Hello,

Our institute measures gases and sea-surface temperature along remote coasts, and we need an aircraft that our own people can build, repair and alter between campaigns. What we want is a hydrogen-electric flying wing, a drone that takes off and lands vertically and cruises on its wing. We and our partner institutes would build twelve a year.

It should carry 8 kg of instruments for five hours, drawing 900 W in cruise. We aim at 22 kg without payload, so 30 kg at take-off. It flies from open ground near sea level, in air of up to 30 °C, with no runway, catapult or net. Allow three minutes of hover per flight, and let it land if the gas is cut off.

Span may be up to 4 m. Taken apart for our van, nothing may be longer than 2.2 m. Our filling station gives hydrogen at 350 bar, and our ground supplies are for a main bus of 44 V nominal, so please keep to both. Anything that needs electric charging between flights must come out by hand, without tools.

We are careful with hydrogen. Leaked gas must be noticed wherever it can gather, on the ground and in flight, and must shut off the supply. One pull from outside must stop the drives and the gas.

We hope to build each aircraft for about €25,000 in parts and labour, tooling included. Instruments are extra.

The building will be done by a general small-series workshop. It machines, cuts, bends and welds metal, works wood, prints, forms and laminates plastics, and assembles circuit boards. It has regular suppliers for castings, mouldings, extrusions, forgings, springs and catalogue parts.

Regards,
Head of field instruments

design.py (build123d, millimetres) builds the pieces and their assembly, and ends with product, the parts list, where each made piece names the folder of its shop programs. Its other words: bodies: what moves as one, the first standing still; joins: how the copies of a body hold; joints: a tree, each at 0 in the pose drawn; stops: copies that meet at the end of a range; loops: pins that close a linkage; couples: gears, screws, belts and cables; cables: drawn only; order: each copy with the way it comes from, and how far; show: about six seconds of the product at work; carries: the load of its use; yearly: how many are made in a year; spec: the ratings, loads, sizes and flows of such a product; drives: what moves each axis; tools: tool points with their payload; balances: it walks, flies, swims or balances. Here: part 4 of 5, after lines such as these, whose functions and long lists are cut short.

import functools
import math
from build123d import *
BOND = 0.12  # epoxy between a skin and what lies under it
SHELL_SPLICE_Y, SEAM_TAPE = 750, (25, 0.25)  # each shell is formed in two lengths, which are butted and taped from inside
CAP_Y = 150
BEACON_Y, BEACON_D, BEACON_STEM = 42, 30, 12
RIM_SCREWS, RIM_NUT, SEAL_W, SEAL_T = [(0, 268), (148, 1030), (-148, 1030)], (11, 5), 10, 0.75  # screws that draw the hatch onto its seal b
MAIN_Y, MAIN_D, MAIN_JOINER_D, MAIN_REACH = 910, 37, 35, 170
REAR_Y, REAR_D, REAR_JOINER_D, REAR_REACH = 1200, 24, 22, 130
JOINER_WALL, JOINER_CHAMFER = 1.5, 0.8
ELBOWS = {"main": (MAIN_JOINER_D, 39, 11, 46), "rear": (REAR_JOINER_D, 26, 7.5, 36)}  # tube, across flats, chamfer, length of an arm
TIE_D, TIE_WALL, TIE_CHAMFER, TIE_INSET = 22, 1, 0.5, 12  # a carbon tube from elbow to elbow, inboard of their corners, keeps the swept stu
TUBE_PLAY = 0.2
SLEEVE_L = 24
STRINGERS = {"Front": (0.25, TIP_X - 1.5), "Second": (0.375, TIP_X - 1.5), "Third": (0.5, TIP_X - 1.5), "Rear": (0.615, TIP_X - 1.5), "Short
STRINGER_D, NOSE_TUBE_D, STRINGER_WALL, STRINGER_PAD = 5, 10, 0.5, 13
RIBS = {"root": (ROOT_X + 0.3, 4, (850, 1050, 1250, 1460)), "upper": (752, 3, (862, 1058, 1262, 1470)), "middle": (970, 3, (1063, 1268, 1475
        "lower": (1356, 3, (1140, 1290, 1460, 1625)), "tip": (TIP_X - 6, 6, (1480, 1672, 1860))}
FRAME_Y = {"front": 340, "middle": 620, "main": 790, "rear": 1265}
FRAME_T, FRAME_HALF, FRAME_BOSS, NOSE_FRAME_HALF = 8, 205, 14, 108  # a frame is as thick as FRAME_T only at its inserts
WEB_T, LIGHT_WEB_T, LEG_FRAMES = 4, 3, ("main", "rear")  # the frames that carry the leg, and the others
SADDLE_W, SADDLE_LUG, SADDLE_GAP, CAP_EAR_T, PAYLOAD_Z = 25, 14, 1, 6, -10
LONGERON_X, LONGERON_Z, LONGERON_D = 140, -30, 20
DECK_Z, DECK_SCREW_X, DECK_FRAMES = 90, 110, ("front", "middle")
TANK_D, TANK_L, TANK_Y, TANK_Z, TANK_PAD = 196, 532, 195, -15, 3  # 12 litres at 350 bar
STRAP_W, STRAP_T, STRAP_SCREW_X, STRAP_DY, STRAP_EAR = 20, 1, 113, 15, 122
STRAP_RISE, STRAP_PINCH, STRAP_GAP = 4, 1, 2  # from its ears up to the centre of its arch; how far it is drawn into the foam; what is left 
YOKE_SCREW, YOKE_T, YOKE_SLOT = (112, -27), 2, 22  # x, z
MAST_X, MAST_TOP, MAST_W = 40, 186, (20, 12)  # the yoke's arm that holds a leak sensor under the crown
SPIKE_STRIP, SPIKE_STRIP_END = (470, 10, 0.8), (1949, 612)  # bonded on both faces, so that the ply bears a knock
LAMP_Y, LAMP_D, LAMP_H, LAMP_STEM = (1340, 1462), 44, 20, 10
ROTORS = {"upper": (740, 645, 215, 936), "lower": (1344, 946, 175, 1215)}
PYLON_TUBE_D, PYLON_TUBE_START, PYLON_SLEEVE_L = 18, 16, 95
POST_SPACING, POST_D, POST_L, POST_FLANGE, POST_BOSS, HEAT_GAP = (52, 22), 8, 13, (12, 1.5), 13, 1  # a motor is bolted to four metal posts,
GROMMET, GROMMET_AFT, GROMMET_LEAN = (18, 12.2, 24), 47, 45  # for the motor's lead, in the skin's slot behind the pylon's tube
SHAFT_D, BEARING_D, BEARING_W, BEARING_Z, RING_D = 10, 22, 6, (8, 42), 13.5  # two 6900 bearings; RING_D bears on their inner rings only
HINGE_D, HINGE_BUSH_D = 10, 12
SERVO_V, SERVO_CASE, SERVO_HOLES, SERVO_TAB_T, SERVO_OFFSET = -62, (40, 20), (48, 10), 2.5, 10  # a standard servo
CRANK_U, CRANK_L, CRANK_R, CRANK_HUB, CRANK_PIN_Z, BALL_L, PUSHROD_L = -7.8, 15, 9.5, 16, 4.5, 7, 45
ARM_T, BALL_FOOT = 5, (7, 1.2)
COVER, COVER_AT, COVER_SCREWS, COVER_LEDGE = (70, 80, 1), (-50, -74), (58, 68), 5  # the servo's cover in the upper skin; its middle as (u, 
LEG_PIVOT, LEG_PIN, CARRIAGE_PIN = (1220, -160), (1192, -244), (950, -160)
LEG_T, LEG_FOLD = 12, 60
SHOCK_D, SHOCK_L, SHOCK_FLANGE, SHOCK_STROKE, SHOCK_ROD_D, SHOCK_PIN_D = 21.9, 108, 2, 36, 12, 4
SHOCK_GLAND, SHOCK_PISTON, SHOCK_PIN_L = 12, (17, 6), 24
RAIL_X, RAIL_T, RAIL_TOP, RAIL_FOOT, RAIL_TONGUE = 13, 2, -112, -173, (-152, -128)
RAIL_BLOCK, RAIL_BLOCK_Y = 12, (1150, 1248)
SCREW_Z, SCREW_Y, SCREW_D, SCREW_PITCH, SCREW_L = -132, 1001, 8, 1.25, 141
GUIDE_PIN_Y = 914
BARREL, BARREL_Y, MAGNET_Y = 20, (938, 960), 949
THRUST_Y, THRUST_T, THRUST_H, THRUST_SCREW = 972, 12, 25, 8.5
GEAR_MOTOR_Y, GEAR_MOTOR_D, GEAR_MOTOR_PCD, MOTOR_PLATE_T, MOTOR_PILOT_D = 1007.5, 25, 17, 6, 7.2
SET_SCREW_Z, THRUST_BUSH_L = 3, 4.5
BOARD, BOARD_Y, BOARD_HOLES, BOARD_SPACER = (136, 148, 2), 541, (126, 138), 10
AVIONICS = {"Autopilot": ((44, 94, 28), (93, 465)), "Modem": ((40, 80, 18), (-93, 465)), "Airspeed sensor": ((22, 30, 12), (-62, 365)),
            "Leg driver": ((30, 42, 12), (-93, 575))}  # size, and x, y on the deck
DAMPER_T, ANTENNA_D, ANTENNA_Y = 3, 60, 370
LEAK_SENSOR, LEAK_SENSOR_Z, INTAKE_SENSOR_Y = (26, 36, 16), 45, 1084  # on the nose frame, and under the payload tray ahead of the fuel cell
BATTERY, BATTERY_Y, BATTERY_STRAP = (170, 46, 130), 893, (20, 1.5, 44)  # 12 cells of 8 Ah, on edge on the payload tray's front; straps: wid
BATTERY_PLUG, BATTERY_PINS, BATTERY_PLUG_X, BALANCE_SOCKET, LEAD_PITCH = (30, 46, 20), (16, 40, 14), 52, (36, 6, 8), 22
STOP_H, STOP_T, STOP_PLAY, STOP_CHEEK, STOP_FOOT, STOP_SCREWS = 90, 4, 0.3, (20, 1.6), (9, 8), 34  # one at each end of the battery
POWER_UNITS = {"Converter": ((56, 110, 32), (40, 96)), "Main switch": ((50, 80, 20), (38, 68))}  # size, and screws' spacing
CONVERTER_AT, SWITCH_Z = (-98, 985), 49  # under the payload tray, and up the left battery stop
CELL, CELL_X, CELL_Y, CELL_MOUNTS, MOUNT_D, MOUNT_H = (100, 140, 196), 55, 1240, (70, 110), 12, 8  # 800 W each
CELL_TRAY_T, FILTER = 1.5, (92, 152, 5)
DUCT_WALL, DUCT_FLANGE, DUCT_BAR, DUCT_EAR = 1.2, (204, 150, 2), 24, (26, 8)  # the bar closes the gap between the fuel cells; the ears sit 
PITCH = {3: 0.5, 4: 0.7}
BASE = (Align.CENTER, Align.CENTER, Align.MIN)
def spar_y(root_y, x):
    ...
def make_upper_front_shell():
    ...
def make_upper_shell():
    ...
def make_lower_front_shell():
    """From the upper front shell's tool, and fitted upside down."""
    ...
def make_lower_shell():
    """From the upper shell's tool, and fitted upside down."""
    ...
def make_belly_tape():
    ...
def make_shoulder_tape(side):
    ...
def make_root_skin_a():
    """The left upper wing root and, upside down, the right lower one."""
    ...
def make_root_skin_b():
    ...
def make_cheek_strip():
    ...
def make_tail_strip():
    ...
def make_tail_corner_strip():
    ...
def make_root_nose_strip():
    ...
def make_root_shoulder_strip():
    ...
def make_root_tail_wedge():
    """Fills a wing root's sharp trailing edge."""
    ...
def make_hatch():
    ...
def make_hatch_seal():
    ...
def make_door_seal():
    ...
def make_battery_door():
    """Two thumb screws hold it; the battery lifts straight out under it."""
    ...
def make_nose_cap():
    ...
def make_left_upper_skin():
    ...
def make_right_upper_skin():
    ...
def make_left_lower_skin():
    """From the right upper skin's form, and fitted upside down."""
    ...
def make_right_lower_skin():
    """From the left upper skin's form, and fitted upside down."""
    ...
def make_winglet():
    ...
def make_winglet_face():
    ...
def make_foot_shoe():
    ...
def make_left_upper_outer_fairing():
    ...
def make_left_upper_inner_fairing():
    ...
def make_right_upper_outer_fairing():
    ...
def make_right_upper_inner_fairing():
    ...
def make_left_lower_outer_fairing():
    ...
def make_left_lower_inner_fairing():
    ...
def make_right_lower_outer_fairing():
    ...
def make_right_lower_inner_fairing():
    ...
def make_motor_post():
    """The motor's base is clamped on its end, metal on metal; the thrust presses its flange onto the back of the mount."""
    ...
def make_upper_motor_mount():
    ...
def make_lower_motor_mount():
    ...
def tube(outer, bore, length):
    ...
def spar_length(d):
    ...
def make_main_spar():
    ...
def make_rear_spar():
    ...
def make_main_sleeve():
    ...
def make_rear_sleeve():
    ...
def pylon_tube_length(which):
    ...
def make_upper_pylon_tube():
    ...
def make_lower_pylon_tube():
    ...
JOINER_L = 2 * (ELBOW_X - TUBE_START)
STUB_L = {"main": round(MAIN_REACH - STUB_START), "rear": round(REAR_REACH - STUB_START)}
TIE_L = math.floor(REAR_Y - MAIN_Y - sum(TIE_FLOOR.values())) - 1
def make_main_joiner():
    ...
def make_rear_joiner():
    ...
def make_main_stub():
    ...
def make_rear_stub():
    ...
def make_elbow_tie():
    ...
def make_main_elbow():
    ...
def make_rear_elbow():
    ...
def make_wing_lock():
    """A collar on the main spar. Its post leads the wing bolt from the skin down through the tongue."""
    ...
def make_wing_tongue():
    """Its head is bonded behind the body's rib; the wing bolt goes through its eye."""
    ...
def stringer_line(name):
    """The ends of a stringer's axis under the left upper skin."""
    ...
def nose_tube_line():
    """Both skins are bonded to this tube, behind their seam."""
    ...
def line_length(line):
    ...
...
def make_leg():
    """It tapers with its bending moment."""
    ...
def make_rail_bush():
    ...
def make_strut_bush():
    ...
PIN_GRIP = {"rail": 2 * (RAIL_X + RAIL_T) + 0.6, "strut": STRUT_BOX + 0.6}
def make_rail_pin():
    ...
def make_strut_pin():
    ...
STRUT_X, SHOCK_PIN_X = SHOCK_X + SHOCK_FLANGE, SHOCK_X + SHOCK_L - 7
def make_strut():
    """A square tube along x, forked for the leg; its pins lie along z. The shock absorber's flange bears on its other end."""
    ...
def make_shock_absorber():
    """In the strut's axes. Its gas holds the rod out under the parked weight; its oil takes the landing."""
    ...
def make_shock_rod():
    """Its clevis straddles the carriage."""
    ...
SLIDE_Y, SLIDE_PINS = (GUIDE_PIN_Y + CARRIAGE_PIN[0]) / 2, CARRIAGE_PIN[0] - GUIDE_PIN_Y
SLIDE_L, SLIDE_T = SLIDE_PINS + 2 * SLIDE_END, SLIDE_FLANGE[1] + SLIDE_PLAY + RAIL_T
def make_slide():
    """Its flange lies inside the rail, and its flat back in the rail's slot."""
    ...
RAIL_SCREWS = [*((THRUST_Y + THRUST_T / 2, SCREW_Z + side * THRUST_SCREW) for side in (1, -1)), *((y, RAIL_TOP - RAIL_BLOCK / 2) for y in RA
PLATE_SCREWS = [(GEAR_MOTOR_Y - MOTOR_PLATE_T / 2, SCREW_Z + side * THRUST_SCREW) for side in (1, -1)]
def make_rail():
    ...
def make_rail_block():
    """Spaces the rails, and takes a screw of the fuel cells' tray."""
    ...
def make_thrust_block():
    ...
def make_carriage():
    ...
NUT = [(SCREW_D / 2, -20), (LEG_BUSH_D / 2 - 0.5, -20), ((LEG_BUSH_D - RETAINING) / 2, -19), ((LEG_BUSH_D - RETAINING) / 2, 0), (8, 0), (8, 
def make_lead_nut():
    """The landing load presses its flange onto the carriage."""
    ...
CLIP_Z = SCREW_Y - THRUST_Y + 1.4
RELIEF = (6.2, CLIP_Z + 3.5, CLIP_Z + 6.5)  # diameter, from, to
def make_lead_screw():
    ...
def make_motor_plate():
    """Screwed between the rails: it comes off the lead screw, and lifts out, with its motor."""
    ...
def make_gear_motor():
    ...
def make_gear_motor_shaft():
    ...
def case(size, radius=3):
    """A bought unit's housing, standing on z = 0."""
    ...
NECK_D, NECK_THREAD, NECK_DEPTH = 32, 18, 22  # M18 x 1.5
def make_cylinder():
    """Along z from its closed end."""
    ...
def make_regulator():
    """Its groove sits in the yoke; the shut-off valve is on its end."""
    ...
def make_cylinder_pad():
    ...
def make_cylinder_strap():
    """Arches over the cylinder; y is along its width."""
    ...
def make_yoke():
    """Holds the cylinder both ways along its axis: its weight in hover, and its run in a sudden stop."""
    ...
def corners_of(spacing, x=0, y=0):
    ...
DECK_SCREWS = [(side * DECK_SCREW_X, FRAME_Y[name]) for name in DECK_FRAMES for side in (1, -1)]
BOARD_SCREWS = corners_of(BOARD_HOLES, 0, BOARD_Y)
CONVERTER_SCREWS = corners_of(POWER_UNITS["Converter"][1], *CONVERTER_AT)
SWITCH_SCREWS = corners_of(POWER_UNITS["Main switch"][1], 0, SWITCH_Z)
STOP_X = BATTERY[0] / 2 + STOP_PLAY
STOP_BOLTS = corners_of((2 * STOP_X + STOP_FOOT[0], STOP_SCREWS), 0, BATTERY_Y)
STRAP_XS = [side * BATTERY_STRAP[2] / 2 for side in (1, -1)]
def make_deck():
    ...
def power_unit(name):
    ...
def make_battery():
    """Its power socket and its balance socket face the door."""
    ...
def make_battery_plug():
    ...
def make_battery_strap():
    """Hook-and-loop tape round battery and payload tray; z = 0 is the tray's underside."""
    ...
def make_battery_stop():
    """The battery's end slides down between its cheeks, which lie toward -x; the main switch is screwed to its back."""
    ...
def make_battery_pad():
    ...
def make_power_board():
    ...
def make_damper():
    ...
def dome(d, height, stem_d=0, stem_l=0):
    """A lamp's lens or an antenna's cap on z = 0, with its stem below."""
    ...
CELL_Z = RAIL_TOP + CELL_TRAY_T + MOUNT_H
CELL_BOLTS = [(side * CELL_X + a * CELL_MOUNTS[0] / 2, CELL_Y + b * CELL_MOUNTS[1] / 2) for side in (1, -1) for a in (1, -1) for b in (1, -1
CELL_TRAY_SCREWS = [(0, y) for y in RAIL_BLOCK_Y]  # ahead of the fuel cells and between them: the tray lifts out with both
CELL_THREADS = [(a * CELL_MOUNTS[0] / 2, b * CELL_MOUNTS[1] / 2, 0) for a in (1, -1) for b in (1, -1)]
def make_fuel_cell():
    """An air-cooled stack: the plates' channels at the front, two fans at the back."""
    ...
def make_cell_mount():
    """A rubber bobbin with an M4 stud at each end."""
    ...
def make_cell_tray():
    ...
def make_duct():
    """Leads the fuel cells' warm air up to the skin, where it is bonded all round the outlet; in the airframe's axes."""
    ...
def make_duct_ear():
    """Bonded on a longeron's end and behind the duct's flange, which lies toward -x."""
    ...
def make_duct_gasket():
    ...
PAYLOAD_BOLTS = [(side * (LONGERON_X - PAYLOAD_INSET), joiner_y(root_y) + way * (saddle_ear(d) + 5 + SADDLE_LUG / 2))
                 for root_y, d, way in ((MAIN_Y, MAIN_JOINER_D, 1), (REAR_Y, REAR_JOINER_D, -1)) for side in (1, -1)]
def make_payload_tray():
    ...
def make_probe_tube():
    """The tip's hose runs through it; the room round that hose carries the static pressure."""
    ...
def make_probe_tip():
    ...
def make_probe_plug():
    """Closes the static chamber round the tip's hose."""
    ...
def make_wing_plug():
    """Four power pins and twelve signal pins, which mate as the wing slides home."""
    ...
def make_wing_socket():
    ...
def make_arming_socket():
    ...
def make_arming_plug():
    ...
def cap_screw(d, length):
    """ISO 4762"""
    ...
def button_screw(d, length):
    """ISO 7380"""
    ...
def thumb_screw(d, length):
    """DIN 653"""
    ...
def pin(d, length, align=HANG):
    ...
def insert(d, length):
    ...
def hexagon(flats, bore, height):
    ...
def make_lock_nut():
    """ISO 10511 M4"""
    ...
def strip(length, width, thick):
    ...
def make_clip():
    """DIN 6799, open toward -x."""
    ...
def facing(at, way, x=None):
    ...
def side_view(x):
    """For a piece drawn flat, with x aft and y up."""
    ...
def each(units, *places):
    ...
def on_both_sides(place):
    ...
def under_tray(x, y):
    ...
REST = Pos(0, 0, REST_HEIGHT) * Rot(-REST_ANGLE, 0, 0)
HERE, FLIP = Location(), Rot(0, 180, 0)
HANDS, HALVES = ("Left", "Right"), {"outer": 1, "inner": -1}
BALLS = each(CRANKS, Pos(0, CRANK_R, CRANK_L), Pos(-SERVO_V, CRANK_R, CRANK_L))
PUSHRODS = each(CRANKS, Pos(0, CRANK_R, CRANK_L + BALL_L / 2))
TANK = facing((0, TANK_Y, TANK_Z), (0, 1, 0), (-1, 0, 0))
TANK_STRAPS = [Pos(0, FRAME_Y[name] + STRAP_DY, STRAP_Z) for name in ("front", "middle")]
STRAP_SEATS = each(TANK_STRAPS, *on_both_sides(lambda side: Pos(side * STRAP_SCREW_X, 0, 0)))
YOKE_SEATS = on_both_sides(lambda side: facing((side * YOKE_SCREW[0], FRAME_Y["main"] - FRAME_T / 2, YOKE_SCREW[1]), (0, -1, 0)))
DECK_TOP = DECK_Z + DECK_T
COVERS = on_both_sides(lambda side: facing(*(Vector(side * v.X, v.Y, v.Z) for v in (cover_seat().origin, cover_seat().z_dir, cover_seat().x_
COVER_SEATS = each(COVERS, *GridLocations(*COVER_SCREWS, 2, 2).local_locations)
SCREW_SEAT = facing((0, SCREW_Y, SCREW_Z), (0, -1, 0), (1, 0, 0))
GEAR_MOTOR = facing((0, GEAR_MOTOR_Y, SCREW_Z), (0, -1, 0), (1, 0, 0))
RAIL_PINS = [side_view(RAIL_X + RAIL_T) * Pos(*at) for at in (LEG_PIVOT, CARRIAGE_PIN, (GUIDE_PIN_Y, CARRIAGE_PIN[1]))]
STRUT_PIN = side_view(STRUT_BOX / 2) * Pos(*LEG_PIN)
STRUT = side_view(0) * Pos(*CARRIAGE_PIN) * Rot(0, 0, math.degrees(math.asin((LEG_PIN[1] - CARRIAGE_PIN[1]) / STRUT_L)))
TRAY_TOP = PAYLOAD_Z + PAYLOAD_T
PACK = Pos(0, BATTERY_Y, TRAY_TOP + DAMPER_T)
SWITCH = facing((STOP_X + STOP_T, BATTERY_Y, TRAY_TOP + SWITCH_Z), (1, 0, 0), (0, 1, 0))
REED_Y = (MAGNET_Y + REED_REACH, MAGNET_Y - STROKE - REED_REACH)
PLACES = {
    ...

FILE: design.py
    "Link ball": BALLS, "Link screw": each(BALLS, Pos(0, 0, BALL_L)), "Link socket": each(PUSHRODS, HERE, Pos(-SERVO_V, 0, 0) * Rot(0, 0, 180)),
    "Pushrod": each(PUSHRODS, facing(((PUSHROD_L - SERVO_V) / 2, 0, 0), (1, 0, 0))),
    "Pushrod nut": each(PUSHRODS, facing((LINK_THREAD[1], 0, 0), (1, 0, 0), (0, 1, 0)), facing((-SERVO_V - LINK_THREAD[1], 0, 0), (-1, 0, 0), (0, 1, 0))),
    "Cover frame": COVERS, "Servo cover": COVERS, "Cover insert": COVER_SEATS, "Cover screw": each(COVER_SEATS, Pos(0, 0, COVER[2])),

    "Leg": [side_view(-LEG_T / 2)], "Carriage": [side_view(0)], "Rail": [side_view(RAIL_X), side_view(-RAIL_X - RAIL_T)],
    "Strut": [STRUT], "Shock absorber": [STRUT], "Shock rod": [STRUT], "Shock pin": [STRUT * Pos(SHOCK_PIN_X, 0, -SHOCK_PIN_L / 2)],
    "Slide": on_both_sides(lambda side: facing((side * (RAIL_X + RAIL_T - SLIDE_T), SLIDE_Y, CARRIAGE_PIN[1]), (side, 0, 0), (0, 1, 0))),
    "Rail bush": [side_view(0) * Pos(*LEG_PIVOT)], "Strut bush": [side_view(0) * Pos(*at) for at in (LEG_PIN, (GUIDE_PIN_Y, CARRIAGE_PIN[1]))],
    "Rail pin": RAIL_PINS, "Strut pin": [STRUT_PIN],
    "Pin clip": [*each(RAIL_PINS, Pos(0, 0, -PIN_GRIP["rail"] - 0.75)), STRUT_PIN * Pos(0, 0, -PIN_GRIP["strut"] - 0.75)],
    "Rail block": [Pos(0, y, RAIL_TOP - RAIL_BLOCK / 2) for y in RAIL_BLOCK_Y], "Thrust block": [Pos(0, THRUST_Y + THRUST_T / 2, SCREW_Z)],
    "Rail screw": [facing((side * (RAIL_X + RAIL_T), y, z), (side, 0, 0)) for side in (1, -1) for y, z in RAIL_SCREWS],
    "Plate screw": [facing((side * (RAIL_X + RAIL_T), y, z), (side, 0, 0)) for side in (1, -1) for y, z in PLATE_SCREWS],
    "Thrust bush": [facing((0, THRUST_Y + THRUST_T, SCREW_Z), (0, 1, 0)), facing((0, THRUST_Y, SCREW_Z), (0, -1, 0))],
    "Lead screw": [SCREW_SEAT], "Screw clip": [SCREW_SEAT * Pos(0, 0, CLIP_Z + 0.05) * Rot(0, 0, 90)],
    "Lead nut": [facing((0, BARREL_Y[0], SCREW_Z), (0, -1, 0))], "Set screw": [SCREW_SEAT * facing((0, 4.5, SET_SCREW_Z), (0, 1, 0))],
    "Motor plate": [GEAR_MOTOR], "Gear motor": [GEAR_MOTOR], "Gear motor shaft": [GEAR_MOTOR],
    "Gear motor screw": on_both_sides(lambda side: GEAR_MOTOR * Pos(side * GEAR_MOTOR_PCD / 2, 0, MOTOR_PLATE_T)),
    "Limit magnet": [side_view(BARREL / 2 - 2.5) * Pos(MAGNET_Y, SCREW_Z)],
    "Limit switch": [side_view(RAIL_X + RAIL_T + BOND) * Pos(y, SCREW_Z) for y in REED_Y],

    "Cylinder": [TANK], "Regulator": [TANK * Pos(0, 0, TANK_L)],
    "Cylinder pad": [facing((0, FRAME_Y[name] - FRAME_T / 2 - 1, TANK_Z), (0, 1, 0)) for name in ("front", "middle")],
    "Cylinder strap": TANK_STRAPS, "Strap insert": each(STRAP_SEATS, Pos(0, 0, -STRAP_GAP)), "Strap screw": each(STRAP_SEATS, Pos(0, 0, STRAP_T)),
    "Yoke": [Plane.XZ.offset(FRAME_T / 2 - FRAME_Y["main"]).location], "Yoke insert": YOKE_SEATS, "Yoke screw": each(YOKE_SEATS, Pos(0, 0, YOKE_T)),
    "Deck": [Pos(0, 0, DECK_Z)], "Deck insert": [Pos(x, y, DECK_Z) for x, y in DECK_SCREWS], "Deck screw": [Pos(x, y, DECK_TOP) for x, y in DECK_SCREWS],
    "Battery": [PACK], "Battery plug": [PACK * Pos(BATTERY_PLUG_X, 0, BATTERY[2])], "Battery pad": [Pos(0, BATTERY_Y, TRAY_TOP)],
    "Battery strap": [Pos(x, BATTERY_Y, PAYLOAD_Z) for x in STRAP_XS], "Battery stop": [Pos(0, BATTERY_Y, TRAY_TOP) * Rot(0, 0, a) * Pos(STOP_X, 0, 0) for a in (0, 180)],
    "Stop insert": [Pos(x, y, TRAY_TOP) * FLIP for x, y in STOP_BOLTS], "Stop screw": [under_tray(x, y) for x, y in STOP_BOLTS],
    "Power board": [Pos(0, BOARD_Y, DECK_TOP + BOARD_SPACER)], "Board spacer": [Pos(x, y, DECK_TOP) for x, y in BOARD_SCREWS],
    "Board screw": [Pos(x, y, DECK_TOP + BOARD_SPACER + BOARD[2]) for x, y in BOARD_SCREWS], "Spacer screw": [Pos(x, y, DECK_Z) * FLIP for x, y in BOARD_SCREWS],
    "Converter": [under_tray(*CONVERTER_AT)], "Converter screw": [Pos(x, y, TRAY_TOP) for x, y in CONVERTER_SCREWS],
    "Main switch": [SWITCH], "Switch screw": [SWITCH * Pos(y, z - SWITCH_Z, -STOP_T / 2) * FLIP for y, z in SWITCH_SCREWS],
    "Leak sensor": [facing((0, CAP_Y + WEB_T / 2, LEAK_SENSOR_Z), (0, 1, 0), (1, 0, 0)),  # the highest place at rest and in hover; that in cruise; and where all the bay's air passes
                    facing((MAST_X, FRAME_Y["main"] - FRAME_T / 2 - YOKE_T, MAST_TOP - LEAK_SENSOR[1] / 2), (0, -1, 0), (1, 0, 0)), under_tray(0, INTAKE_SENSOR_Y)],
    "Antenna": [Pos(0, ANTENNA_Y, DECK_TOP)], "Damper": [Pos(*AVIONICS["Autopilot"][1], DECK_TOP)],
    **{name: [Pos(*at, DECK_TOP + DAMPER_T * (name == "Autopilot"))] for name, (_, at) in AVIONICS.items()},
    "Cell tray": [Pos(0, 0, RAIL_TOP)], "Tray screw": [Pos(x, y, RAIL_TOP + CELL_TRAY_T) for x, y in CELL_TRAY_SCREWS],
    "Fuel cell": on_both_sides(lambda side: Pos(side * CELL_X, CELL_Y, CELL_Z)),
    "Cell mount": [Pos(x, y, RAIL_TOP + CELL_TRAY_T) for x, y in CELL_BOLTS], "Mount nut": [Pos(x, y, RAIL_TOP) * FLIP for x, y in CELL_BOLTS],
    "Intake filter": on_both_sides(lambda side: facing((side * CELL_X, CELL_Y - CELL[1] / 2, CELL_Z + CELL[2] / 2), (0, -1, 0), (1, 0, 0))),
    "Duct gasket": [Plane.XZ.offset(-DUCT_Y).location],
    "Duct ear": on_both_sides(lambda side: facing((side * LONGERON_X, DUCT_Y + DUCT_FLANGE[2] + BOND, LONGERON_Z), (0, 1, 0), (side, 0, 0))),
    "Payload tray": [Pos(0, 0, PAYLOAD_Z)], "Payload insert": [Pos(x, y, PAYLOAD_Z) for x, y in PAYLOAD_BOLTS], "Payload screw": [Pos(x, y, TRAY_TOP) for x, y in PAYLOAD_BOLTS],
}


def placed(name, piece):
    return [REST * place * piece for place in PLACES[name]]


if __name__ == "__main__":
    lamp = dome(LAMP_D, LAMP_H, LAMP_STEM, 14)
    assembly = Compound(children=[
        *placed("Upper front shell", make_upper_front_shell()),  # Upper front shell
        *placed("Upper shell", make_upper_shell()),  # Upper shell
        *placed("Left shoulder tape", make_shoulder_tape(1)),  # Left shoulder tape
        *placed("Right shoulder tape", make_shoulder_tape(-1)),  # Right shoulder tape
        *placed("Hatch", make_hatch()),  # Hatch
        *placed("Hatch seal", make_hatch_seal()),  # Hatch seal
        *placed("Battery door", make_battery_door()),  # Battery door
        *placed("Door seal", make_door_seal()),  # Door seal
        *placed("Nose cap", make_nose_cap()),  # Nose cap
        *placed("Left nose frame", make_left_nose_frame()),  # Left nose frame
        *placed("Right nose frame", make_right_nose_frame()),  # Right nose frame
        *placed("Main joiner", make_main_joiner()),  # Main joiner
        *placed("Rear joiner", make_rear_joiner()),  # Rear joiner
        *placed("Main elbow", make_main_elbow()),  # Main elbow
        *placed("Rear elbow", make_rear_elbow()),  # Rear elbow
        *placed("Elbow tie", make_elbow_tie()),  # Elbow tie
        *placed("Main stub", make_main_stub()),  # Main stub
        *placed("Rear stub", make_rear_stub()),  # Rear stub
        *placed("Left upper skin", make_left_upper_skin()),  # Left upper skin
        *placed("Right upper skin", make_right_upper_skin()),  # Right upper skin
        *placed("Left upper hardpoint", make_left_upper_hardpoint()),  # Left upper hardpoint
        *placed("Left lower hardpoint", make_left_lower_hardpoint()),  # Left lower hardpoint
        *placed("Lower front shell", make_lower_front_shell()),  # Lower front shell
        *placed("Lower shell", make_lower_shell()),  # Lower shell
        *placed("Belly tape", make_belly_tape()),  # Belly tape
        *placed("Left lower skin", make_left_lower_skin()),  # Left lower skin
        *placed("Right lower skin", make_right_lower_skin()),  # Right lower skin
        *placed("Right upper hardpoint", make_right_upper_hardpoint()),  # Right upper hardpoint
        *placed("Right lower hardpoint", make_right_lower_hardpoint()),  # Right lower hardpoint
        *placed("Left front cradle", make_left_front_cradle()),  # Left front cradle
        *placed("Left front horn", make_left_front_horn()),  # Left front horn
        *placed("Left middle cradle", make_left_middle_cradle()),  # Left middle cradle
        *placed("Left middle horn", make_left_middle_horn()),  # Left middle horn
        *placed("Left main cradle", make_left_main_cradle()),  # Left main cradle
        *placed("Left main horn", make_left_main_horn()),  # Left main horn
        *placed("Left rear cradle", make_left_rear_cradle()),  # Left rear cradle
        *placed("Left rear horn", make_left_rear_horn()),  # Left rear horn
        *placed("Right front cradle", make_right_front_cradle()),  # Right front cradle
        *placed("Right front horn", make_right_front_horn()),  # Right front horn
        *placed("Right middle cradle", make_right_middle_cradle()),  # Right middle cradle
        *placed("Right middle horn", make_right_middle_horn()),  # Right middle horn
        *placed("Right main cradle", make_right_main_cradle()),  # Right main cradle
        *placed("Right main horn", make_right_main_horn()),  # Right main horn
        *placed("Right rear cradle", make_right_rear_cradle()),  # Right rear cradle
        *placed("Right rear horn", make_right_rear_horn()),  # Right rear horn
        *placed("Root skin A", make_root_skin_a()),  # Root skin A
        *placed("Root skin B", make_root_skin_b()),  # Root skin B
        *placed("Cheek strip", make_cheek_strip()),  # Cheek strip
        *placed("Tail strip", make_tail_strip()),  # Tail strip
        *placed("Tail corner strip", make_tail_corner_strip()),  # Tail corner strip
        *placed("Root nose strip", make_root_nose_strip()),  # Root nose strip
        *placed("Root shoulder strip", make_root_shoulder_strip()),  # Root shoulder strip
        *placed("Root tail wedge", make_root_tail_wedge()),  # Root tail wedge
        *placed("Upper rib nose", make_upper_rib_nose()),  # Upper rib nose
        *placed("Upper rib rear", make_upper_rib_rear()),  # Upper rib rear
        *placed("Upper rib tail", make_upper_rib_tail()),  # Upper rib tail
        *placed("Middle rib nose", make_middle_rib_nose()),  # Middle rib nose
        *placed("Middle rib centre", make_middle_rib_centre()),  # Middle rib centre
        *placed("Middle rib tail", make_middle_rib_tail()),  # Middle rib tail
        *placed("Lower rib nose", make_lower_rib_nose()),  # Lower rib nose
        *placed("Lower rib rear", make_lower_rib_rear()),  # Lower rib rear
        *placed("Lower rib tail", make_lower_rib_tail()),  # Lower rib tail
        *placed("Tip rib nose", make_tip_rib_nose()),  # Tip rib nose
        *placed("Tip rib centre", make_tip_rib_centre()),  # Tip rib centre
        *placed("Tip rib tail", make_tip_rib_tail()),  # Tip rib tail
        *placed("Hinge rib", make_hinge_rib()),  # Hinge rib
        *placed("Elevon tip", make_elevon_tip()),  # Elevon tip
        *placed("Root rib nose", make_root_rib_nose()),  # Root rib nose
        *placed("Root rib front", make_root_rib_front()),  # Root rib front
        *placed("Root rib rear", make_root_rib_rear()),  # Root rib rear
        *placed("Root rib tail", make_root_rib_tail()),  # Root rib tail
        *placed("Longeron", make_longeron()),  # Longeron
        *placed("Keel plate", make_keel_plate()),  # Keel plate
        *placed("Rear keel plate", make_rear_keel_plate()),  # Rear keel plate
        *placed("Main saddle", make_main_saddle()),  # Main saddle
        *placed("Main saddle cap", make_main_saddle_cap()),  # Main saddle cap
        *placed("Rear saddle", make_rear_saddle()),  # Rear saddle
        *placed("Rear saddle cap", make_rear_saddle_cap()),  # Rear saddle cap
        *placed("Saddle nut", hexagon(7, 4, 3.2)),  # Saddle nut
        *placed("Saddle screw", cap_screw(4, 16)),  # Saddle screw
        *placed("Main sleeve", make_main_sleeve()),  # Main sleeve
        *placed("Rear sleeve", make_rear_sleeve()),  # Rear sleeve
        *placed("Hatch insert", insert(3, 4)),  # Hatch insert
        *placed("Hatch washer", tube(8, 3.1, 1)),  # Hatch washer
        *placed("Hatch screw", button_screw(3, 6)),  # Hatch screw
        *placed("Rim nut", tube(RIM_NUT[0], 3, RIM_NUT[1])),  # Rim nut
        *placed("Rim screw", button_screw(3, 8)),  # Rim screw
        *placed("Door nut", tube(RIM_NUT[0], 3, RIM_NUT[1])),  # Door nut
        *placed("Door screw", thumb_screw(3, 8)),  # Door screw
        *placed("Probe tube", make_probe_tube()),  # Probe tube
        *placed("Probe tip", make_probe_tip()),  # Probe tip
        *placed("Probe plug", make_probe_plug()),  # Probe plug
        *placed("Beacon", dome(BEACON_D, 5, BEACON_STEM, 16)),  # Beacon
        *placed("Arming socket", make_arming_socket()),  # Arming socket
        *placed("Arming plug", make_arming_plug()),  # Arming plug
        *placed("Main spar", make_main_spar()),  # Main spar
        *placed("Rear spar", make_rear_spar()),  # Rear spar
        *placed("Wing lock", make_wing_lock()),  # Wing lock
        *placed("Wing lock insert", insert(5, 8)),  # Wing lock insert
        *placed("Wing bolt", cap_screw(5, 50)),  # Wing bolt
        *placed("Wing tongue", make_wing_tongue()),  # Wing tongue
        *placed("Nose tube", stringer(nose_tube_line(), NOSE_TUBE_D)),  # Nose tube
        *placed("Front stringer", stringer(stringer_line("Front"))),  # Front stringer
        *placed("Second stringer", stringer(stringer_line("Second"))),  # Second stringer
        *placed("Third stringer", stringer(stringer_line("Third"))),  # Third stringer
        *placed("Rear stringer", stringer(stringer_line("Rear"))),  # Rear stringer
        *placed("Short stringer", stringer(stringer_line("Short"))),  # Short stringer
        *placed("Cove web", make_cove_web()),  # Cove web
        *placed("Wing plug", make_wing_plug()),  # Wing plug
        *placed("Wing socket", make_wing_socket()),  # Wing socket
        *placed("Winglet", make_winglet()),  # Winglet
        *placed("Winglet face", make_winglet_face()),  # Winglet face
        *placed("Foot shoe", make_foot_shoe()),  # Foot shoe
        *placed("Winglet insert", insert(4, 6)),  # Winglet insert
        *placed("Winglet screw", button_screw(4, 10)),  # Winglet screw
        *placed("Spike strip", strip(*SPIKE_STRIP)),  # Spike strip
        *placed("Red lamp", lamp),  # Red lamp
        *placed("Green lamp", lamp),  # Green lamp
        *placed("White lamp", lamp),  # White lamp
        *placed("Upper motor mount", make_upper_motor_mount()),  # Upper motor mount
        *placed("Lower motor mount", make_lower_motor_mount()),  # Lower motor mount
        *placed("Left upper outer fairing", make_left_upper_outer_fairing()),  # Left upper outer fairing
        *placed("Left upper inner fairing", make_left_upper_inner_fairing()),  # Left upper inner fairing
        *placed("Right upper outer fairing", make_right_upper_outer_fairing()),  # Right upper outer fairing
        *placed("Right upper inner fairing", make_right_upper_inner_fairing()),  # Right upper inner fairing
        *placed("Left lower outer fairing", make_left_lower_outer_fairing()),  # Left lower outer fairing
        *placed("Left lower inner fairing", make_left_lower_inner_fairing()),  # Left lower inner fairing
        *placed("Right lower outer fairing", make_right_lower_outer_fairing()),  # Right lower outer fairing
        *placed("Right lower inner fairing", make_right_lower_inner_fairing()),  # Right lower inner fairing
        *placed("Upper pylon tube", make_upper_pylon_tube()),  # Upper pylon tube
        *placed("Lower pylon tube", make_lower_pylon_tube()),  # Lower pylon tube
        *placed("Grommet", tube(*GROMMET)),  # Grommet
        *placed("Motor base", make_motor_base()),  # Motor base
        *placed("Bell", make_bell()),  # Bell
        *placed("Shaft", make_shaft()),  # Shaft
        *placed("Spinner", make_spinner()),  # Spinner
        *placed("Controller bracket", make_controller_bracket()),  # Controller bracket
        *placed("Motor post", make_motor_post()),  # Motor post
        *placed("Motor screw", cap_screw(4, 12)),  # Motor screw
        *placed("Outer ring", tube(BEARING_D, 14.4, BEARING_W)),  # Outer ring
        *placed("Inner ring", tube(13.8, SHAFT_D, BEARING_W)),  # Inner ring
        *placed("Bearing spacer", make_bearing_spacer()),  # Bearing spacer
        *placed("Bell spacer", make_bell_spacer()),  # Bell spacer
        *placed("Retainer", make_retainer()),  # Retainer
        *placed("Retainer screw", button_screw(4, 10)),  # Retainer screw
        *placed("Stator", make_stator()),  # Stator
        *placed("Magnet ring", make_magnet_ring()),  # Magnet ring
        *placed("Bracket screw", button_screw(3, 6)),  # Bracket screw
        *placed("Controller", make_controller()),  # Controller
        *placed("Tractor propeller", make_tractor_propeller()),  # Tractor propeller
        *placed("Reverse propeller", make_reverse_propeller()),  # Reverse propeller
        *placed("Prop plate", make_prop_plate()),  # Prop plate
        *placed("Prop screw", cap_screw(3, 20)),  # Prop screw
        *placed("Spinner insert", insert(3, 4)),  # Spinner insert
        *placed("Spinner screw", button_screw(3, 6)),  # Spinner screw
        *placed("Torque tube", make_torque_tube()),  # Torque tube
        *placed("Servo rib", make_servo_rib()),  # Servo rib
        *placed("Elevon rib", make_elevon_rib()),  # Elevon rib
        *placed("Elevon skin", make_elevon_skin()),  # Elevon skin
        *placed("Inner hinge bush", plain_bush(HINGE_D, HINGE_BUSH_D, 6, flange=18)),  # Inner hinge bush
        *placed("Outer hinge bush", plain_bush(HINGE_D, HINGE_BUSH_D, 8)),  # Outer hinge bush
        *placed("Servo case", make_servo_case()),  # Servo case
        *placed("Servo output", make_servo_output()),  # Servo output
        *placed("Servo insert", insert(3, 4)),  # Servo insert
        *placed("Servo screw", cap_screw(3, 8)),  # Servo screw
        *placed("Crank", make_crank()),  # Crank
        *placed("Crank pin", tube(3, 1.8, CRANK_HUB)),  # Crank pin
        *placed("Link ball", make_link_ball()),  # Link ball
        *placed("Link screw", button_screw(3, 12)),  # Link screw
        *placed("Link socket", make_link_socket()),  # Link socket
        *placed("Pushrod", pin(3, PUSHROD_L)),  # Pushrod
        *placed("Pushrod nut", hexagon(5.5, 3, 2.4)),  # Pushrod nut
        *placed("Cover frame", make_cover_frame()),  # Cover frame
        *placed("Servo cover", make_servo_cover()),  # Servo cover
        *placed("Cover insert", insert(3, 4)),  # Cover insert
        *placed("Cover screw", button_screw(3, 5)),  # Cover screw
        *placed("Leg", make_leg()),  # Leg
        *placed("Carriage", make_carriage()),  # Carriage
        *placed("Rail", make_rail()),  # Rail
        *placed("Strut", make_strut()),  # Strut
        *placed("Shock absorber", make_shock_absorber()),  # Shock absorber
        *placed("Shock rod", make_shock_rod()),  # Shock rod
        *placed("Shock pin", tube(SHOCK_PIN_D, 2.4, SHOCK_PIN_L)),  # Shock pin
        *placed("Slide", make_slide()),  # Slide
        *placed("Rail bush", make_rail_bush()),  # Rail bush
        *placed("Strut bush", make_strut_bush()),  # Strut bush
        *placed("Rail pin", make_rail_pin()),  # Rail pin
        *placed("Strut pin", make_strut_pin()),  # Strut pin
        *placed("Pin clip", make_clip()),  # Pin clip
        *placed("Rail block", make_rail_block()),  # Rail block
        *placed("Thrust block", make_thrust_block()),  # Thrust block
        *placed("Rail screw", button_screw(4, 8)),  # Rail screw
        *placed("Thrust bush", plain_bush(SCREW_D, SCREW_D + 2, THRUST_BUSH_L, flange=15)),  # Thrust bush
        *placed("Lead screw", make_lead_screw()),  # Lead screw
        *placed("Screw clip", make_clip()),  # Screw clip
        *placed("Lead nut", make_lead_nut()),  # Lead nut
        *placed("Set screw", pin(3, 3)),  # Set screw
        *placed("Motor plate", make_motor_plate()),  # Motor plate
        *placed("Gear motor", make_gear_motor()),  # Gear motor

        *placed("Gear motor shaft", make_gear_motor_shaft()),  # Gear motor shaft
        *placed("Gear motor screw", cap_screw(3, 10)),  # Gear motor screw
        *placed("Plate screw", button_screw(3, 8)),  # Plate screw
        *placed("Limit magnet", pin(6, 3, BASE)),  # Limit magnet
        *placed("Limit switch", case((23, 8, 6), 1)),  # Limit switch
        *placed("Cylinder", make_cylinder()),  # Cylinder
        *placed("Regulator", make_regulator()),  # Regulator
        *placed("Cylinder pad", make_cylinder_pad()),  # Cylinder pad
        *placed("Cylinder strap", make_cylinder_strap()),  # Cylinder strap
        *placed("Strap insert", insert(3, 4)),  # Strap insert
        *placed("Strap screw", cap_screw(3, 8)),  # Strap screw
        *placed("Yoke", make_yoke()),  # Yoke
        *placed("Yoke insert", insert(3, 4)),  # Yoke insert
        *placed("Yoke screw", cap_screw(3, 6)),  # Yoke screw
        *placed("Deck", make_deck()),  # Deck
        *placed("Deck insert", insert(3, 4)),  # Deck insert
        *placed("Deck screw", button_screw(3, 8)),  # Deck screw
        *placed("Battery", make_battery()),  # Battery
        *placed("Battery strap", make_battery_strap()),  # Battery strap
        *placed("Battery stop", make_battery_stop()),  # Battery stop
        *placed("Battery plug", make_battery_plug()),  # Battery plug
        *placed("Battery pad", make_battery_pad()),  # Battery pad
        *placed("Stop screw", button_screw(3, 8)),  # Stop screw
        *placed("Stop insert", insert(3, 4)),  # Stop insert
        *placed("Power board", make_power_board()),  # Power board
        *placed("Board spacer", hexagon(5.5, 3, BOARD_SPACER)),  # Board spacer
        *placed("Board screw", button_screw(3, 6)),  # Board screw
        *placed("Spacer screw", button_screw(3, 8)),  # Spacer screw
        *placed("Converter", power_unit("Converter")),  # Converter
        *placed("Main switch", power_unit("Main switch")),  # Main switch
        *placed("Switch screw", button_screw(3, 8)),  # Switch screw
        *placed("Converter screw", button_screw(3, 8)),  # Converter screw
        *placed("Antenna", dome(ANTENNA_D, 17)),  # Antenna
        *placed("Damper", make_damper()),  # Damper
        *placed("Autopilot", case(AVIONICS["Autopilot"][0])),  # Autopilot
        *placed("Modem", case(AVIONICS["Modem"][0])),  # Modem
        *placed("Airspeed sensor", case(AVIONICS["Airspeed sensor"][0])),  # Airspeed sensor
        *placed("Leak sensor", case(LEAK_SENSOR)),  # Leak sensor
        *placed("Leg driver", case(AVIONICS["Leg driver"][0])),  # Leg driver
        *placed("Cell tray", make_cell_tray()),  # Cell tray
        *placed("Tray screw", button_screw(3, 6)),  # Tray screw
        *placed("Fuel cell", make_fuel_cell()),  # Fuel cell
        *placed("Intake filter", case(FILTER, 1.5)),  # Intake filter
        *placed("Cell mount", make_cell_mount()),  # Cell mount
        *placed("Mount nut", make_lock_nut()),  # Mount nut
        *placed("Duct", make_duct()),  # Duct
        *placed("Duct gasket", make_duct_gasket()),  # Duct gasket
        *placed("Duct ear", make_duct_ear()),  # Duct ear
        *placed("Payload tray", make_payload_tray()),  # Payload tray
        *placed("Payload insert", insert(4, 6)),  # Payload insert
        *placed("Payload screw", button_screw(4, 10)),  # Payload screw
    ])


# ---------------------------------------------------------------- the product

def point(at, place=HERE):
    return [round(v, 4) for v in (REST * place * Pos(*at)).position]


def direction(way, place=HERE):
    return [round(v, 6) for v in ((REST * place * Pos(*way)).position - (REST * place).position).normalized()]


def copies(name, unit=0, units=1):
    """The names of a piece's copies, or of those in one of several like units."""
    count = len(PLACES[name]) // units
    return [f"{name}-{unit * count + k + 1}" for k in range(count)]


def of_unit(unit, units, *names):
    return [copy for name in names for copy in copies(name, unit, units)]


def made(material, finish, *names, **more):
    return {name: {"folder": name.lower().replace(" ", "_"), "material": material, "finish": finish, **more} for name in names}


def standard(size, *names):
    return {name: {"bought": size} for name in names}


def bought(what, material, finish, grams=None, **more):
    return {"bought": what, "material": material, "finish": finish, **({"grams": grams} if grams else {}), **more}


def thread(d, at, way, length, male=False, pitch=None):
    return {"male": male, "d": d, "pitch": pitch or PITCH[d], "from": list(at), "to": list(Vector(at) + Vector(way) * length)}


def unit_threads(name):
    return [thread(3, (x, y, 0), (0, 0, 1), 7) for x, y in corners_of(POWER_UNITS[name][1])]


def carbon_tube(d, bore, length):
    return bought(f"{'telescoping ' * (bore % 1 > 0)}carbon tube {d} x {bore} x {length:.0f}", "carbon fibre", "black plastic", round(math.pi / 4 * (d * d - bore * bore) * length * 0.00155))


CARBON, GREY, LATTICE = "#303030 plastic", "#c4c4c4 plastic", "#e6e2d8 plastic"
ALLOY, STAINLESS = "aluminium 6061-T6", "stainless steel 303"
FRAME_SEGMENTS = [f"{hand} {name} {half}" for name in FRAME_Y for half in ("cradle", "horn") for hand in ("Left", "Right")]
RIB_SEGMENTS = [name for name in PLACES if " rib " in name or "hardpoint" in name]
FAIRINGS = [name for name in PLACES if name.endswith("fairing")]
BODY_STRIPS, ROOT_STRIPS = ("Cheek strip", "Tail corner strip", "Tail strip"), ("Root nose strip", "Root shoulder strip", "Root tail wedge")
SERVO = "servo 40 x 20, 12 V 1.5 A, 3.4 N m, steel gears, with arm"
OUTRUNNER = "frameless outrunner motor 100 x 16, 160 rpm/V, 50 V 3.8 kW"
BALL_LINK = "steel ball link M3 with flanged ball, 1.5 kN"
GEARED = "gear motor 25D 12 V 3 A, 63:1, 160 rpm, 0.5 N m rated, 1.6 N m at stall"
WING_CONNECTOR = "keyed blind-mate connector with 1 mm of float, 4 x 120 A and 12 signal pins"
SHOCK = "gas-sprung oil shock absorber 22 x 36 stroke with clevis, 1.9 kN preload, relief at 5.4 kN, 180 J"
ARMING_CONNECTOR = "keyed arming plug with two loops, and its panel socket, 60 V 2 A"

PIECES = {
    **made("ASA", CARBON, "Upper front shell", "Upper shell", "Lower front shell", "Lower shell", "Root skin A", "Root skin B", "Servo cover"),
    **made("ASA", GREY, "Hatch", "Battery door", "Nose cap", *FAIRINGS, "Elevon skin", "Elevon tip"),
    **made("resin", GREY, "Spinner"),
    **made("ASA", LATTICE, *FRAME_SEGMENTS, *RIB_SEGMENTS, "Left nose frame", "Right nose frame", "Main saddle", "Rear saddle", "Main saddle cap", "Rear saddle cap", "Wing lock",
           "Elevon rib", "Servo rib", "Hinge rib", "Cover frame", "Duct", "Duct ear", "Upper motor mount", "Lower motor mount", "Battery stop"),
    **made("ASA", CARBON, *BODY_STRIPS, *ROOT_STRIPS),
    **made("plywood", "#303030 paint", "Winglet", "Winglet face", "Left upper skin", "Right upper skin", "Left lower skin", "Right lower skin"),
    **made("plywood", "plywood", "Deck", "Payload tray", "Cove web"),
    **made(ALLOY, "aluminium", "Wing tongue", "Prop plate", "Torque tube", "Crank", "Strut", "Rail block", "Thrust block", "Carriage", "Motor plate",
           "Probe tube", "Probe tip", "Probe plug", "Cell tray", "Bearing spacer", "Bell spacer"),
    **made(ALLOY, "aluminium", "Motor post", threads=[thread(4, (0, 0, 0), (0, 0, 1), POST_L + POST_FLANGE[1])]),
    **made(ALLOY, "anodised aluminium", "Keel plate", "Rear keel plate"),
    **made("aluminium 7075-T6", "aluminium", "Rail"),
    **made("aluminium 7075-T6", "anodised aluminium", "Main elbow", "Rear elbow"),
    **made(ALLOY, "#1f8a1f anodised aluminium", "Bell", "Motor base"),
    **made("aluminium 7075-T6", "#303030 anodised aluminium", "Leg", "Foot shoe"),
    **made("aluminium 5052-H32", "aluminium", "Controller bracket", "Cylinder strap", "Yoke"),
    **made(STAINLESS, "stainless steel", "Shaft", "Retainer", "Rail pin", "Strut pin"),
    **made(STAINLESS, "stainless steel", "Lead screw", threads=[thread(SCREW_D, (0, 0, RELIEF[2]), (0, 0, 1), SCREW_L - RELIEF[2], True, SCREW_PITCH)]),
    **made("phosphor bronze", "bronze", "Rail bush", "Strut bush", "Slide"),
    **made("phosphor bronze", "bronze", "Lead nut", threads=[thread(SCREW_D, (0, 0, NUT[0][1]), (0, 0, 1), NUT[-1][1] - NUT[0][1], False, SCREW_PITCH)]),
    **made("foam", "dark grey foam", "Cylinder pad", "Duct gasket", "Damper", "Battery pad"),
    **made("FR4", "green", "Power board"),

    **standard("INSERT M3x4", "Hatch insert", "Stop insert", "Servo insert", "Strap insert", "Yoke insert", "Deck insert", "Cover insert"),
    **standard("INSERT M4x6", "Winglet insert", "Payload insert"),
    **standard("INSERT M5x8", "Wing lock insert"),
    **standard("ISO7380 M3x5", "Cover screw"),
    **standard("ISO7380 M3x6", "Hatch screw", "Bracket screw", "Spinner screw", "Board screw", "Tray screw"),
    **standard("ISO7380 M3x8", "Deck screw", "Spacer screw", "Converter screw", "Switch screw", "Rim screw", "Plate screw", "Stop screw"),
    **standard("ISO7380 M3x12", "Link screw"),
    **standard("ISO7380 M4x8", "Rail screw"),
    **standard("ISO7380 M4x10", "Retainer screw", "Payload screw", "Winglet screw"),
    **standard("ISO4762 M3x6", "Yoke screw"),
    **standard("ISO4762 M3x8", "Servo screw", "Strap screw"),
    **standard("ISO4762 M3x10", "Gear motor screw"),
    **standard("ISO4762 M3x20", "Prop screw"),
    **standard("ISO4762 M4x12", "Motor screw"),
    **standard("ISO4762 M4x16", "Saddle screw"),
    **standard("ISO4032 M4", "Saddle nut"),
    **standard("ISO4762 M5x50", "Wing bolt"),
    **standard("ISO4026 M3x3", "Set screw"),
    **standard("ISO4032 M3", "Pushrod nut"),
    **standard("ISO10511 M4", "Mount nut"),
    **standard("DIN6799 6", "Pin clip", "Screw clip"),
    **standard(f"ROD M3x{PUSHROD_L}", "Pushrod"),
    **standard("MAGNET 6x3", "Limit magnet"),
    **standard("BEARING 6900", "Outer ring", "Inner ring"),

    "Main spar": carbon_tube(MAIN_D, MAIN_JOINER_D + TUBE_PLAY, spar_length(MAIN_D)),
    "Rear spar": carbon_tube(REAR_D, REAR_JOINER_D + TUBE_PLAY, spar_length(REAR_D)),
    **{f"{name.title()} {part}": carbon_tube(d, d - round(2 * JOINER_WALL), length) for name, (d, *_) in ELBOWS.items() for part, length in (("joiner", JOINER_L), ("stub", STUB_L[name]))},
    "Elbow tie": carbon_tube(TIE_D, TIE_D - 2 * TIE_WALL, TIE_L),
    "Main sleeve": carbon_tube(MAIN_D, MAIN_JOINER_D + TUBE_PLAY, SLEEVE_L),
    "Rear sleeve": carbon_tube(REAR_D, REAR_JOINER_D + TUBE_PLAY, SLEEVE_L),
    "Longeron": carbon_tube(LONGERON_D, LONGERON_D - 2, LONGERON_Y[1] - LONGERON_Y[0]),
    **{f"{which.title()} pylon tube": carbon_tube(PYLON_TUBE_D, PYLON_TUBE_D - 2, pylon_tube_length(which)) for which in ROTORS},
    "Nose tube": carbon_tube(NOSE_TUBE_D, round(NOSE_TUBE_D - 2 * STRINGER_WALL), line_length(nose_tube_line())),
    **{f"{name} stringer": carbon_tube(STRINGER_D, round(STRINGER_D - 2 * STRINGER_WALL), line_length(stringer_line(name))) for name in STRINGERS},
    "Stator": bought(OUTRUNNER, "copper", "copper", 325),
    "Magnet ring": bought(OUTRUNNER, "steel", "steel", 149),
    "Controller": bought("motor controller 50 V 120 A, sensorless, CAN", "aluminium", "black anodised aluminium", 95),
    "Tractor propeller": bought("carbon propeller 26 x 11, right-handed", "carbon fibre", GREY, 75),
    "Reverse propeller": bought("carbon propeller 26 x 11, left-handed", "carbon fibre", GREY, 75),
    "Servo case": bought(SERVO, "aluminium", "black plastic", 68),
    "Servo output": bought(SERVO, "aluminium", "aluminium", 4, threads=[thread(3, (0, CRANK_R, ARM_Z), (0, 0, -1), ARM_T)]),
    "Link ball": bought(BALL_LINK, "steel", "steel", 1),
    "Link socket": bought(BALL_LINK, "steel", "steel", 2.4, threads=[thread(3, (LINK_THREAD[1], 0, 0), (-1, 0, 0), LINK_THREAD[1] - LINK_THREAD[0])]),
    "Crank pin": bought("spring pin ISO 8752 3 x 16", "spring steel", "blackened steel", 0.6),
    "Shock pin": bought("spring pin ISO 8752 4 x 24", "spring steel", "blackened steel", 1.5),
    "Shock absorber": bought(SHOCK, "steel", "black anodised aluminium", 150),
    "Shock rod": bought(SHOCK, "steel", "chrome", 70),
    "Spike strip": bought("pultruded carbon strip 10 x 0.8 x 470", "carbon fibre", "#303030 plastic", 6),
    **{name: bought(f"woven glass tape {SEAM_TAPE[0]} x {SEAM_TAPE[1]}, laid in epoxy", "glass fibre", "#c8d0b8 plastic", grams)
       for name, grams in (("Belly tape", 6), ("Left shoulder tape", 1), ("Right shoulder tape", 1))},
    "Grommet": bought("rubber sleeve grommet 12 x 18 x 24", "rubber EPDM", "black rubber", 4),
    "Inner hinge bush": bought("flanged polymer bush 10 x 12 x 7", "PA6", "dark grey plastic", 0.6),
    "Outer hinge bush": bought("polymer bush 10 x 12 x 8", "PA6", "dark grey plastic", 0.4),
    "Thrust bush": bought("PTFE-lined flanged bush 8 x 10 x 5.5", "phosphor bronze", "bronze", 2),
    "Gear motor": bought(GEARED, "steel", "steel", 92, threads=[thread(3, (side * GEAR_MOTOR_PCD / 2, 0, 0), (0, 0, -1), 5) for side in (1, -1)]),
    "Gear motor shaft": bought(GEARED, "steel", "steel", 2),
    "Limit switch": bought("reed switch in a housing, 12 V 0.5 A", "ABS", "black plastic", 2),
    "Cylinder": bought("hydrogen cylinder 12 l 350 bar, carbon-wound, with 290 g of gas", "carbon fibre", "black plastic", 3790,
                       threads=[thread(NECK_THREAD, (0, 0, TANK_L), (0, 0, -1), NECK_DEPTH, False, 1.5)]),
    "Regulator": bought("hydrogen regulator 350 to 0.6 bar with mounting groove, fill port, relief, pressure sensor and normally closed 12 V valve", "aluminium", "aluminium", 300,
                        threads=[thread(NECK_THREAD, (0, 0, 0), (0, 0, -1), 18, True, 1.5)]),
    "Fuel cell": bought("air-cooled fuel cell 24 V 800 W with fans, purge valve and thermistor", "aluminium", "dark grey plastic", 880,
                        threads=[thread(4, at, (0, 0, 1), 8) for at in CELL_THREADS]),
    "Cell mount": bought("rubber bobbin 12 x 8, M4", "rubber", "black rubber", 4, threads=[thread(4, (0, 0, 0), (0, 0, -1), 8, True), thread(4, (0, 0, MOUNT_H), (0, 0, 1), 6, True)]),
    "Battery": bought("lithium polymer battery 12S 44 V 8 Ah 30 C (60 C for 30 s), with 400 A fuse, protection, thermistor, power socket and balance socket", "ABS", "#20407a plastic", 2150),
    "Battery plug": bought("keyed right-angle plug 60 V 400 A, 12 mm contacts", "PA6", "black plastic", 55),
    "Battery strap": bought("hook-and-loop strap 20 x 450", "fabric", "black fabric", 8, flexible=True),
    "Converter": bought("fuel cell controller and converter 50 V 1.6 kW, with fan and 50 A fuse", "aluminium", "aluminium", 280, threads=unit_threads("Converter")),
    "Main switch": bought("solid-state main switch 60 V 400 A with precharge, current and voltage sensor, CAN", "aluminium", "black anodised aluminium", 130, threads=unit_threads("Main switch")),
    "Intake filter": bought("self-adhesive filter mat 92 x 152 x 5", "foam", "dark grey foam", 3),
    "Hatch seal": bought(f"self-adhesive foam sealing tape {SEAL_W} x {SEAL_T}", "foam", "dark grey foam", 4),
    "Door seal": bought(f"self-adhesive foam sealing tape {SEAL_W} x {SEAL_T}", "foam", "dark grey foam", 1),
    **{name: bought("bond-on nut plate M3", "aluminium", "aluminium", 1.2, threads=[thread(3, (0, 0, RIM_NUT[1]), (0, 0, -1), RIM_NUT[1])]) for name in ("Rim nut", "Door nut")},
    "Door screw": bought("knurled thumb screw DIN 653 M3 x 8", "stainless steel 303", "stainless steel", 2.6, threads=[thread(3, (0, 0, 0), (0, 0, -1), 8, True)]),
    "Autopilot": bought("autopilot 5 V 3 W with two supply inputs, gyroscopes, accelerometers and barometer", "ABS", "#d0601a plastic", 75),
    "Modem": bought("4G modem with short-range radio 5 V 4 W", "ABS", "black plastic", 50),
    "Antenna": bought("satellite receiver with compass 5 V 0.5 W", "ABS", "black plastic", 40),
    "Airspeed sensor": bought("differential pressure sensor 5 V", "ABS", "black plastic", 6),
    "Leak sensor": bought("hydrogen leak sensor 5 V", "ABS", "white plastic", 12),
    "Leg driver": bought("H-bridge motor driver 12 V 3 A with limit inputs", "ABS", "black plastic", 12),
    "Spinner insert": bought("bond-in threaded bush M3 x 4", "brass", "brass", 0.2, threads=[thread(3, (0, 0, 0), (0, 0, -1), 4)]),
    "Board spacer": bought("hexagon spacer M3 x 10", "aluminium", "aluminium", 0.5, threads=[thread(3, (0, 0, 0), (0, 0, 1), BOARD_SPACER)]),
    "Hatch washer": bought("rubber washer 3 x 8 x 1", "rubber EPDM", "black rubber", 0.1),
    "Wing plug": bought("plug of a " + WING_CONNECTOR, "PA6", "black plastic", 42),
    "Wing socket": bought("socket of a " + WING_CONNECTOR, "PA6", "black plastic", 36),
    "Arming socket": bought(ARMING_CONNECTOR, "PA6", "black plastic", 14),
    "Arming plug": bought(ARMING_CONNECTOR, "PA6", "#c0281e plastic", 6),
    "Beacon": bought("LED beacon 12 V 1 W, red", "PC", "#d8453a plastic", 6),
    "Red lamp": bought("LED position lamp 12 V 2 W, red", "PC", "#f02018 plastic", 14),
    "Green lamp": bought("LED position lamp 12 V 2 W, green", "PC", "#10f018 plastic", 14),
    "White lamp": bought("LED strobe lamp 12 V 3 W, white", "PC", "#ffffff plastic", 14),
}

ROTOR_NAMES = [f"{which} {hand.lower()} rotor" for which in ROTORS for hand in HANDS]
PROPELLERS = ["Tractor propeller-1", "Reverse propeller-1", "Reverse propeller-2", "Tractor propeller-2"]  # diagonal rotors turn the same way

BODIES = {"frame": []}
for k, name in enumerate(ROTOR_NAMES):
    BODIES[name] = [PROPELLERS[k], *of_unit(k, 4, "Bell", "Magnet ring", "Shaft", "Inner ring", "Bearing spacer", "Bell spacer", "Retainer", "Retainer screw", "Prop plate", "Prop screw",
                                             "Spinner", "Spinner insert", "Spinner screw")]
for k, hand in enumerate(("left", "right")):
    BODIES[f"{hand} elevon"] = [*of_unit(k, 2, "Torque tube", "Elevon rib", "Elevon skin", "Elevon tip", "Crank", "Crank pin"), *of_unit(2 * k, 4, "Link ball", "Link screw")]
    BODIES[f"{hand} servo"] = [*of_unit(k, 2, "Servo output"), *of_unit(2 * k + 1, 4, "Link ball", "Link screw")]
    BODIES[f"{hand} pushrod"] = of_unit(k, 2, "Pushrod", "Pushrod nut", "Link socket")
BODIES["leg"] = ["Leg-1", "Rail bush-1", "Strut bush-1"]
BODIES["strut"] = ["Strut-1", "Strut pin-1", "Pin clip-4", "Shock absorber-1", "Shock pin-1"]
BODIES["shock"] = ["Shock rod-1"]
BODIES["carriage"] = ["Carriage-1", *copies("Slide"), "Strut bush-2", "Lead nut-1", "Limit magnet-1", "Rail pin-2", "Rail pin-3", "Pin clip-2", "Pin clip-3"]
BODIES["lead screw"] = ["Lead screw-1", "Screw clip-1", "Set screw-1", "Gear motor shaft-1"]


def joined(how, these, those):
    return [[a, b, how] for a in these for b in those]


def paired(how, these, those):
    """Shares the first list out evenly among the second."""
    return [[a, those[k * len(those) // len(these)], how] for k, a in enumerate(these)]


def wing_ribs(k):
    """The segments of each rib of one wing, from nose to tail."""
    hand, n = HANDS[k], k + 1
    return {"root": [f"Root rib {part}-{n}" for part in ("nose", "front", "rear", "tail")],
            **{which: [f"{which.title()} rib nose-{n}", f"{hand} {which} hardpoint-1", f"{which.title()} rib rear-{n}", f"{which.title()} rib tail-{n}"] for which in ROTORS},
            **{name: [f"{name.title()} rib {part}-{n}" for part in ("nose", "centre", "tail")] for name in ("middle", "tip")}}


def segment_at(ribs, name, y):
    return ribs[name][sum(end < y for end in RIBS[name][2])]


def on_spar(ribs, name, root_y):
    return segment_at(ribs, name, spar_y(root_y, RIBS[name][0]))


def frame_copies(half, *names):
    return [f"{hand} {name} {half}-1" for name in names for hand in HANDS]


ROOT_SKINS = [("Root skin A-1", "Root skin B-2"), ("Root skin B-1", "Root skin A-2")]  # upper and lower, on the left and on the right
NOSE_FRAME = ["Left nose frame-1", "Right nose frame-1"]
FRONT_SHELLS, SHELLS = ["Upper front shell-1", "Lower front shell-1"], ["Upper shell-1", "Lower shell-1"]
SHOULDER_TAPES = [f"{hand} shoulder tape-1" for hand in HANDS]

# Upper and lower skins are bonded to the strips behind their seam, and the wing roots lap over the shells: every seam is closed from outside
# Ribs, frames and pylons are set in building jigs. The wings are built first: levelled on trestles, with the stubs in their spars, they are the jig while elbows, ties, stubs and the body's ribs are bonded
# Every screw that runs in metal or in an insert is set with threadlocker
JOINS = [
    *paired("glue", frame_copies("horn", *FRAME_Y), frame_copies("cradle", *FRAME_Y)), *(frame_copies("cradle", name) + ["glue"] for name in FRAME_Y),
    *(join for names, shells in ((DECK_FRAMES, FRONT_SHELLS), (LEG_FRAMES, SHELLS)) for half, shell in zip(("horn", "cradle"), shells) for join in joined("glue", frame_copies(half, *names), [shell])),
    NOSE_FRAME + ["glue"], *joined("glue", NOSE_FRAME, [*FRONT_SHELLS, "Nose cap-1"]), FRONT_SHELLS + ["glue"], SHELLS + ["glue"],
    *joined("glue", SHOULDER_TAPES, [FRONT_SHELLS[0], SHELLS[0]]), *joined("glue", ["Belly tape-1"], [FRONT_SHELLS[1], SHELLS[1]]),
    *joined("glue", ["Probe tube-1"], ["Nose cap-1", "Probe tip-1", "Probe plug-1", "Right nose frame-1"]), ["Beacon-1", "Nose cap-1", "glue"], ["Arming socket-1", "Upper shell-1", "glue"],
    *paired("press", copies("Hatch insert"), frame_copies("horn", *FRAME_Y)), *paired("press", copies("Deck insert"), frame_copies("horn", *DECK_FRAMES)),
    *paired("press", copies("Strap insert"), frame_copies("cradle", "front", "middle")), *paired("press", copies("Yoke insert"), frame_copies("cradle", "main")),
    *(join for plate, name in zip(("Keel plate-1", "Rear keel plate-1"), LEG_FRAMES) for join in joined("glue", [plate], frame_copies("cradle", name) + copies("Longeron"))),
    *joined("glue", copies(BODY_STRIPS[0]), FRONT_SHELLS), *joined("glue", of_unit(0, 1, *BODY_STRIPS[1:]), SHELLS), *joined("glue", copies("Rail"), SHELLS[1:]), *joined("glue", ["Hatch-1"], ["Door seal-1", *copies("Door nut")]),
    ["Leak sensor-2", "Yoke-1", "glue"], ["Leak sensor-3", "Payload tray-1", "glue"], *joined("press", ["Shock pin-1"], ["Strut-1", "Shock absorber-1"]),
    *joined("glue", FRONT_SHELLS[:1], ["Hatch seal-1", "Rim nut-1"]), *joined("glue", SHELLS[:1], ["Duct-1", "Hatch seal-1", *copies("Rim nut")[1:]]),
    *paired("glue", copies("Intake filter"), copies("Fuel cell")), *joined("glue", ["Leak sensor-1"], NOSE_FRAME),
    *joined("glue", ["Duct-1"], [*copies("Duct ear"), "Duct gasket-1"]), *paired("glue", copies("Duct ear"), copies("Longeron")), ["Battery plug-1", "Battery-1", "press"],
    *paired("press", copies("Payload insert"), of_unit(0, 1, "Main saddle", "Rear saddle")),
    *joined("glue", ["Cylinder-1"], copies("Cylinder pad")), *joined("tie", copies("Battery strap"), ["Battery-1", "Payload tray-1"]),
    *joined("glue", ["Deck-1"], of_unit(0, 1, "Antenna", "Damper", "Modem", "Airspeed sensor", "Leg driver")), ["Autopilot-1", "Damper-1", "glue"],
    ["Battery pad-1", "Payload tray-1", "glue"], *paired("press", copies("Stop insert"), copies("Battery stop")),
    *joined("glue", ["Leg-1"], ["Rail bush-1", "Strut bush-1"]), *joined("glue", ["Carriage-1"], ["Strut bush-2", "Lead nut-1"]),
    ["Limit magnet-1", "Carriage-1", "glue"], *joined("glue", copies("Limit switch"), ["Rail-1"]), *joined("press", copies("Thrust bush"), ["Thrust block-1"]),
    *paired("snap", copies("Pin clip"), [*copies("Rail pin"), "Strut pin-1"]), ["Screw clip-1", "Lead screw-1", "snap"], ["Arming plug-1", "Arming socket-1", "press"],
    *paired("glue", copies("Motor post"), of_unit(0, 1, "Upper motor mount", "Lower motor mount")), *paired("glue", copies("Spinner insert"), copies("Spinner")),
    *paired("glue", copies("Outer ring"), copies("Motor base")), *paired("glue", copies("Spike strip"), copies("Winglet face")[1::-1] + copies("Winglet face")[:1:-1]), *paired("press", copies("Cover insert"), copies("Cover frame")),
    *paired("glue", copies("Stator"), copies("Motor base")), *paired("glue", copies("Magnet ring"), copies("Bell")), *paired("glue", copies("Controller"), copies("Controller bracket")),
    *paired("glue", copies("Elevon rib"), copies("Torque tube")), *paired("glue", copies("Elevon tip"), copies("Torque tube")), *paired("press", copies("Crank pin"), copies("Crank")),
    *paired("press", copies("Servo insert"), copies("Servo rib")), *paired("glue", copies("Inner hinge bush"), copies("Servo rib")),
    *paired("glue", copies("Outer hinge bush"), copies("Hinge rib")), *paired("press", copies("Wing lock insert"), copies("Wing lock")),
]
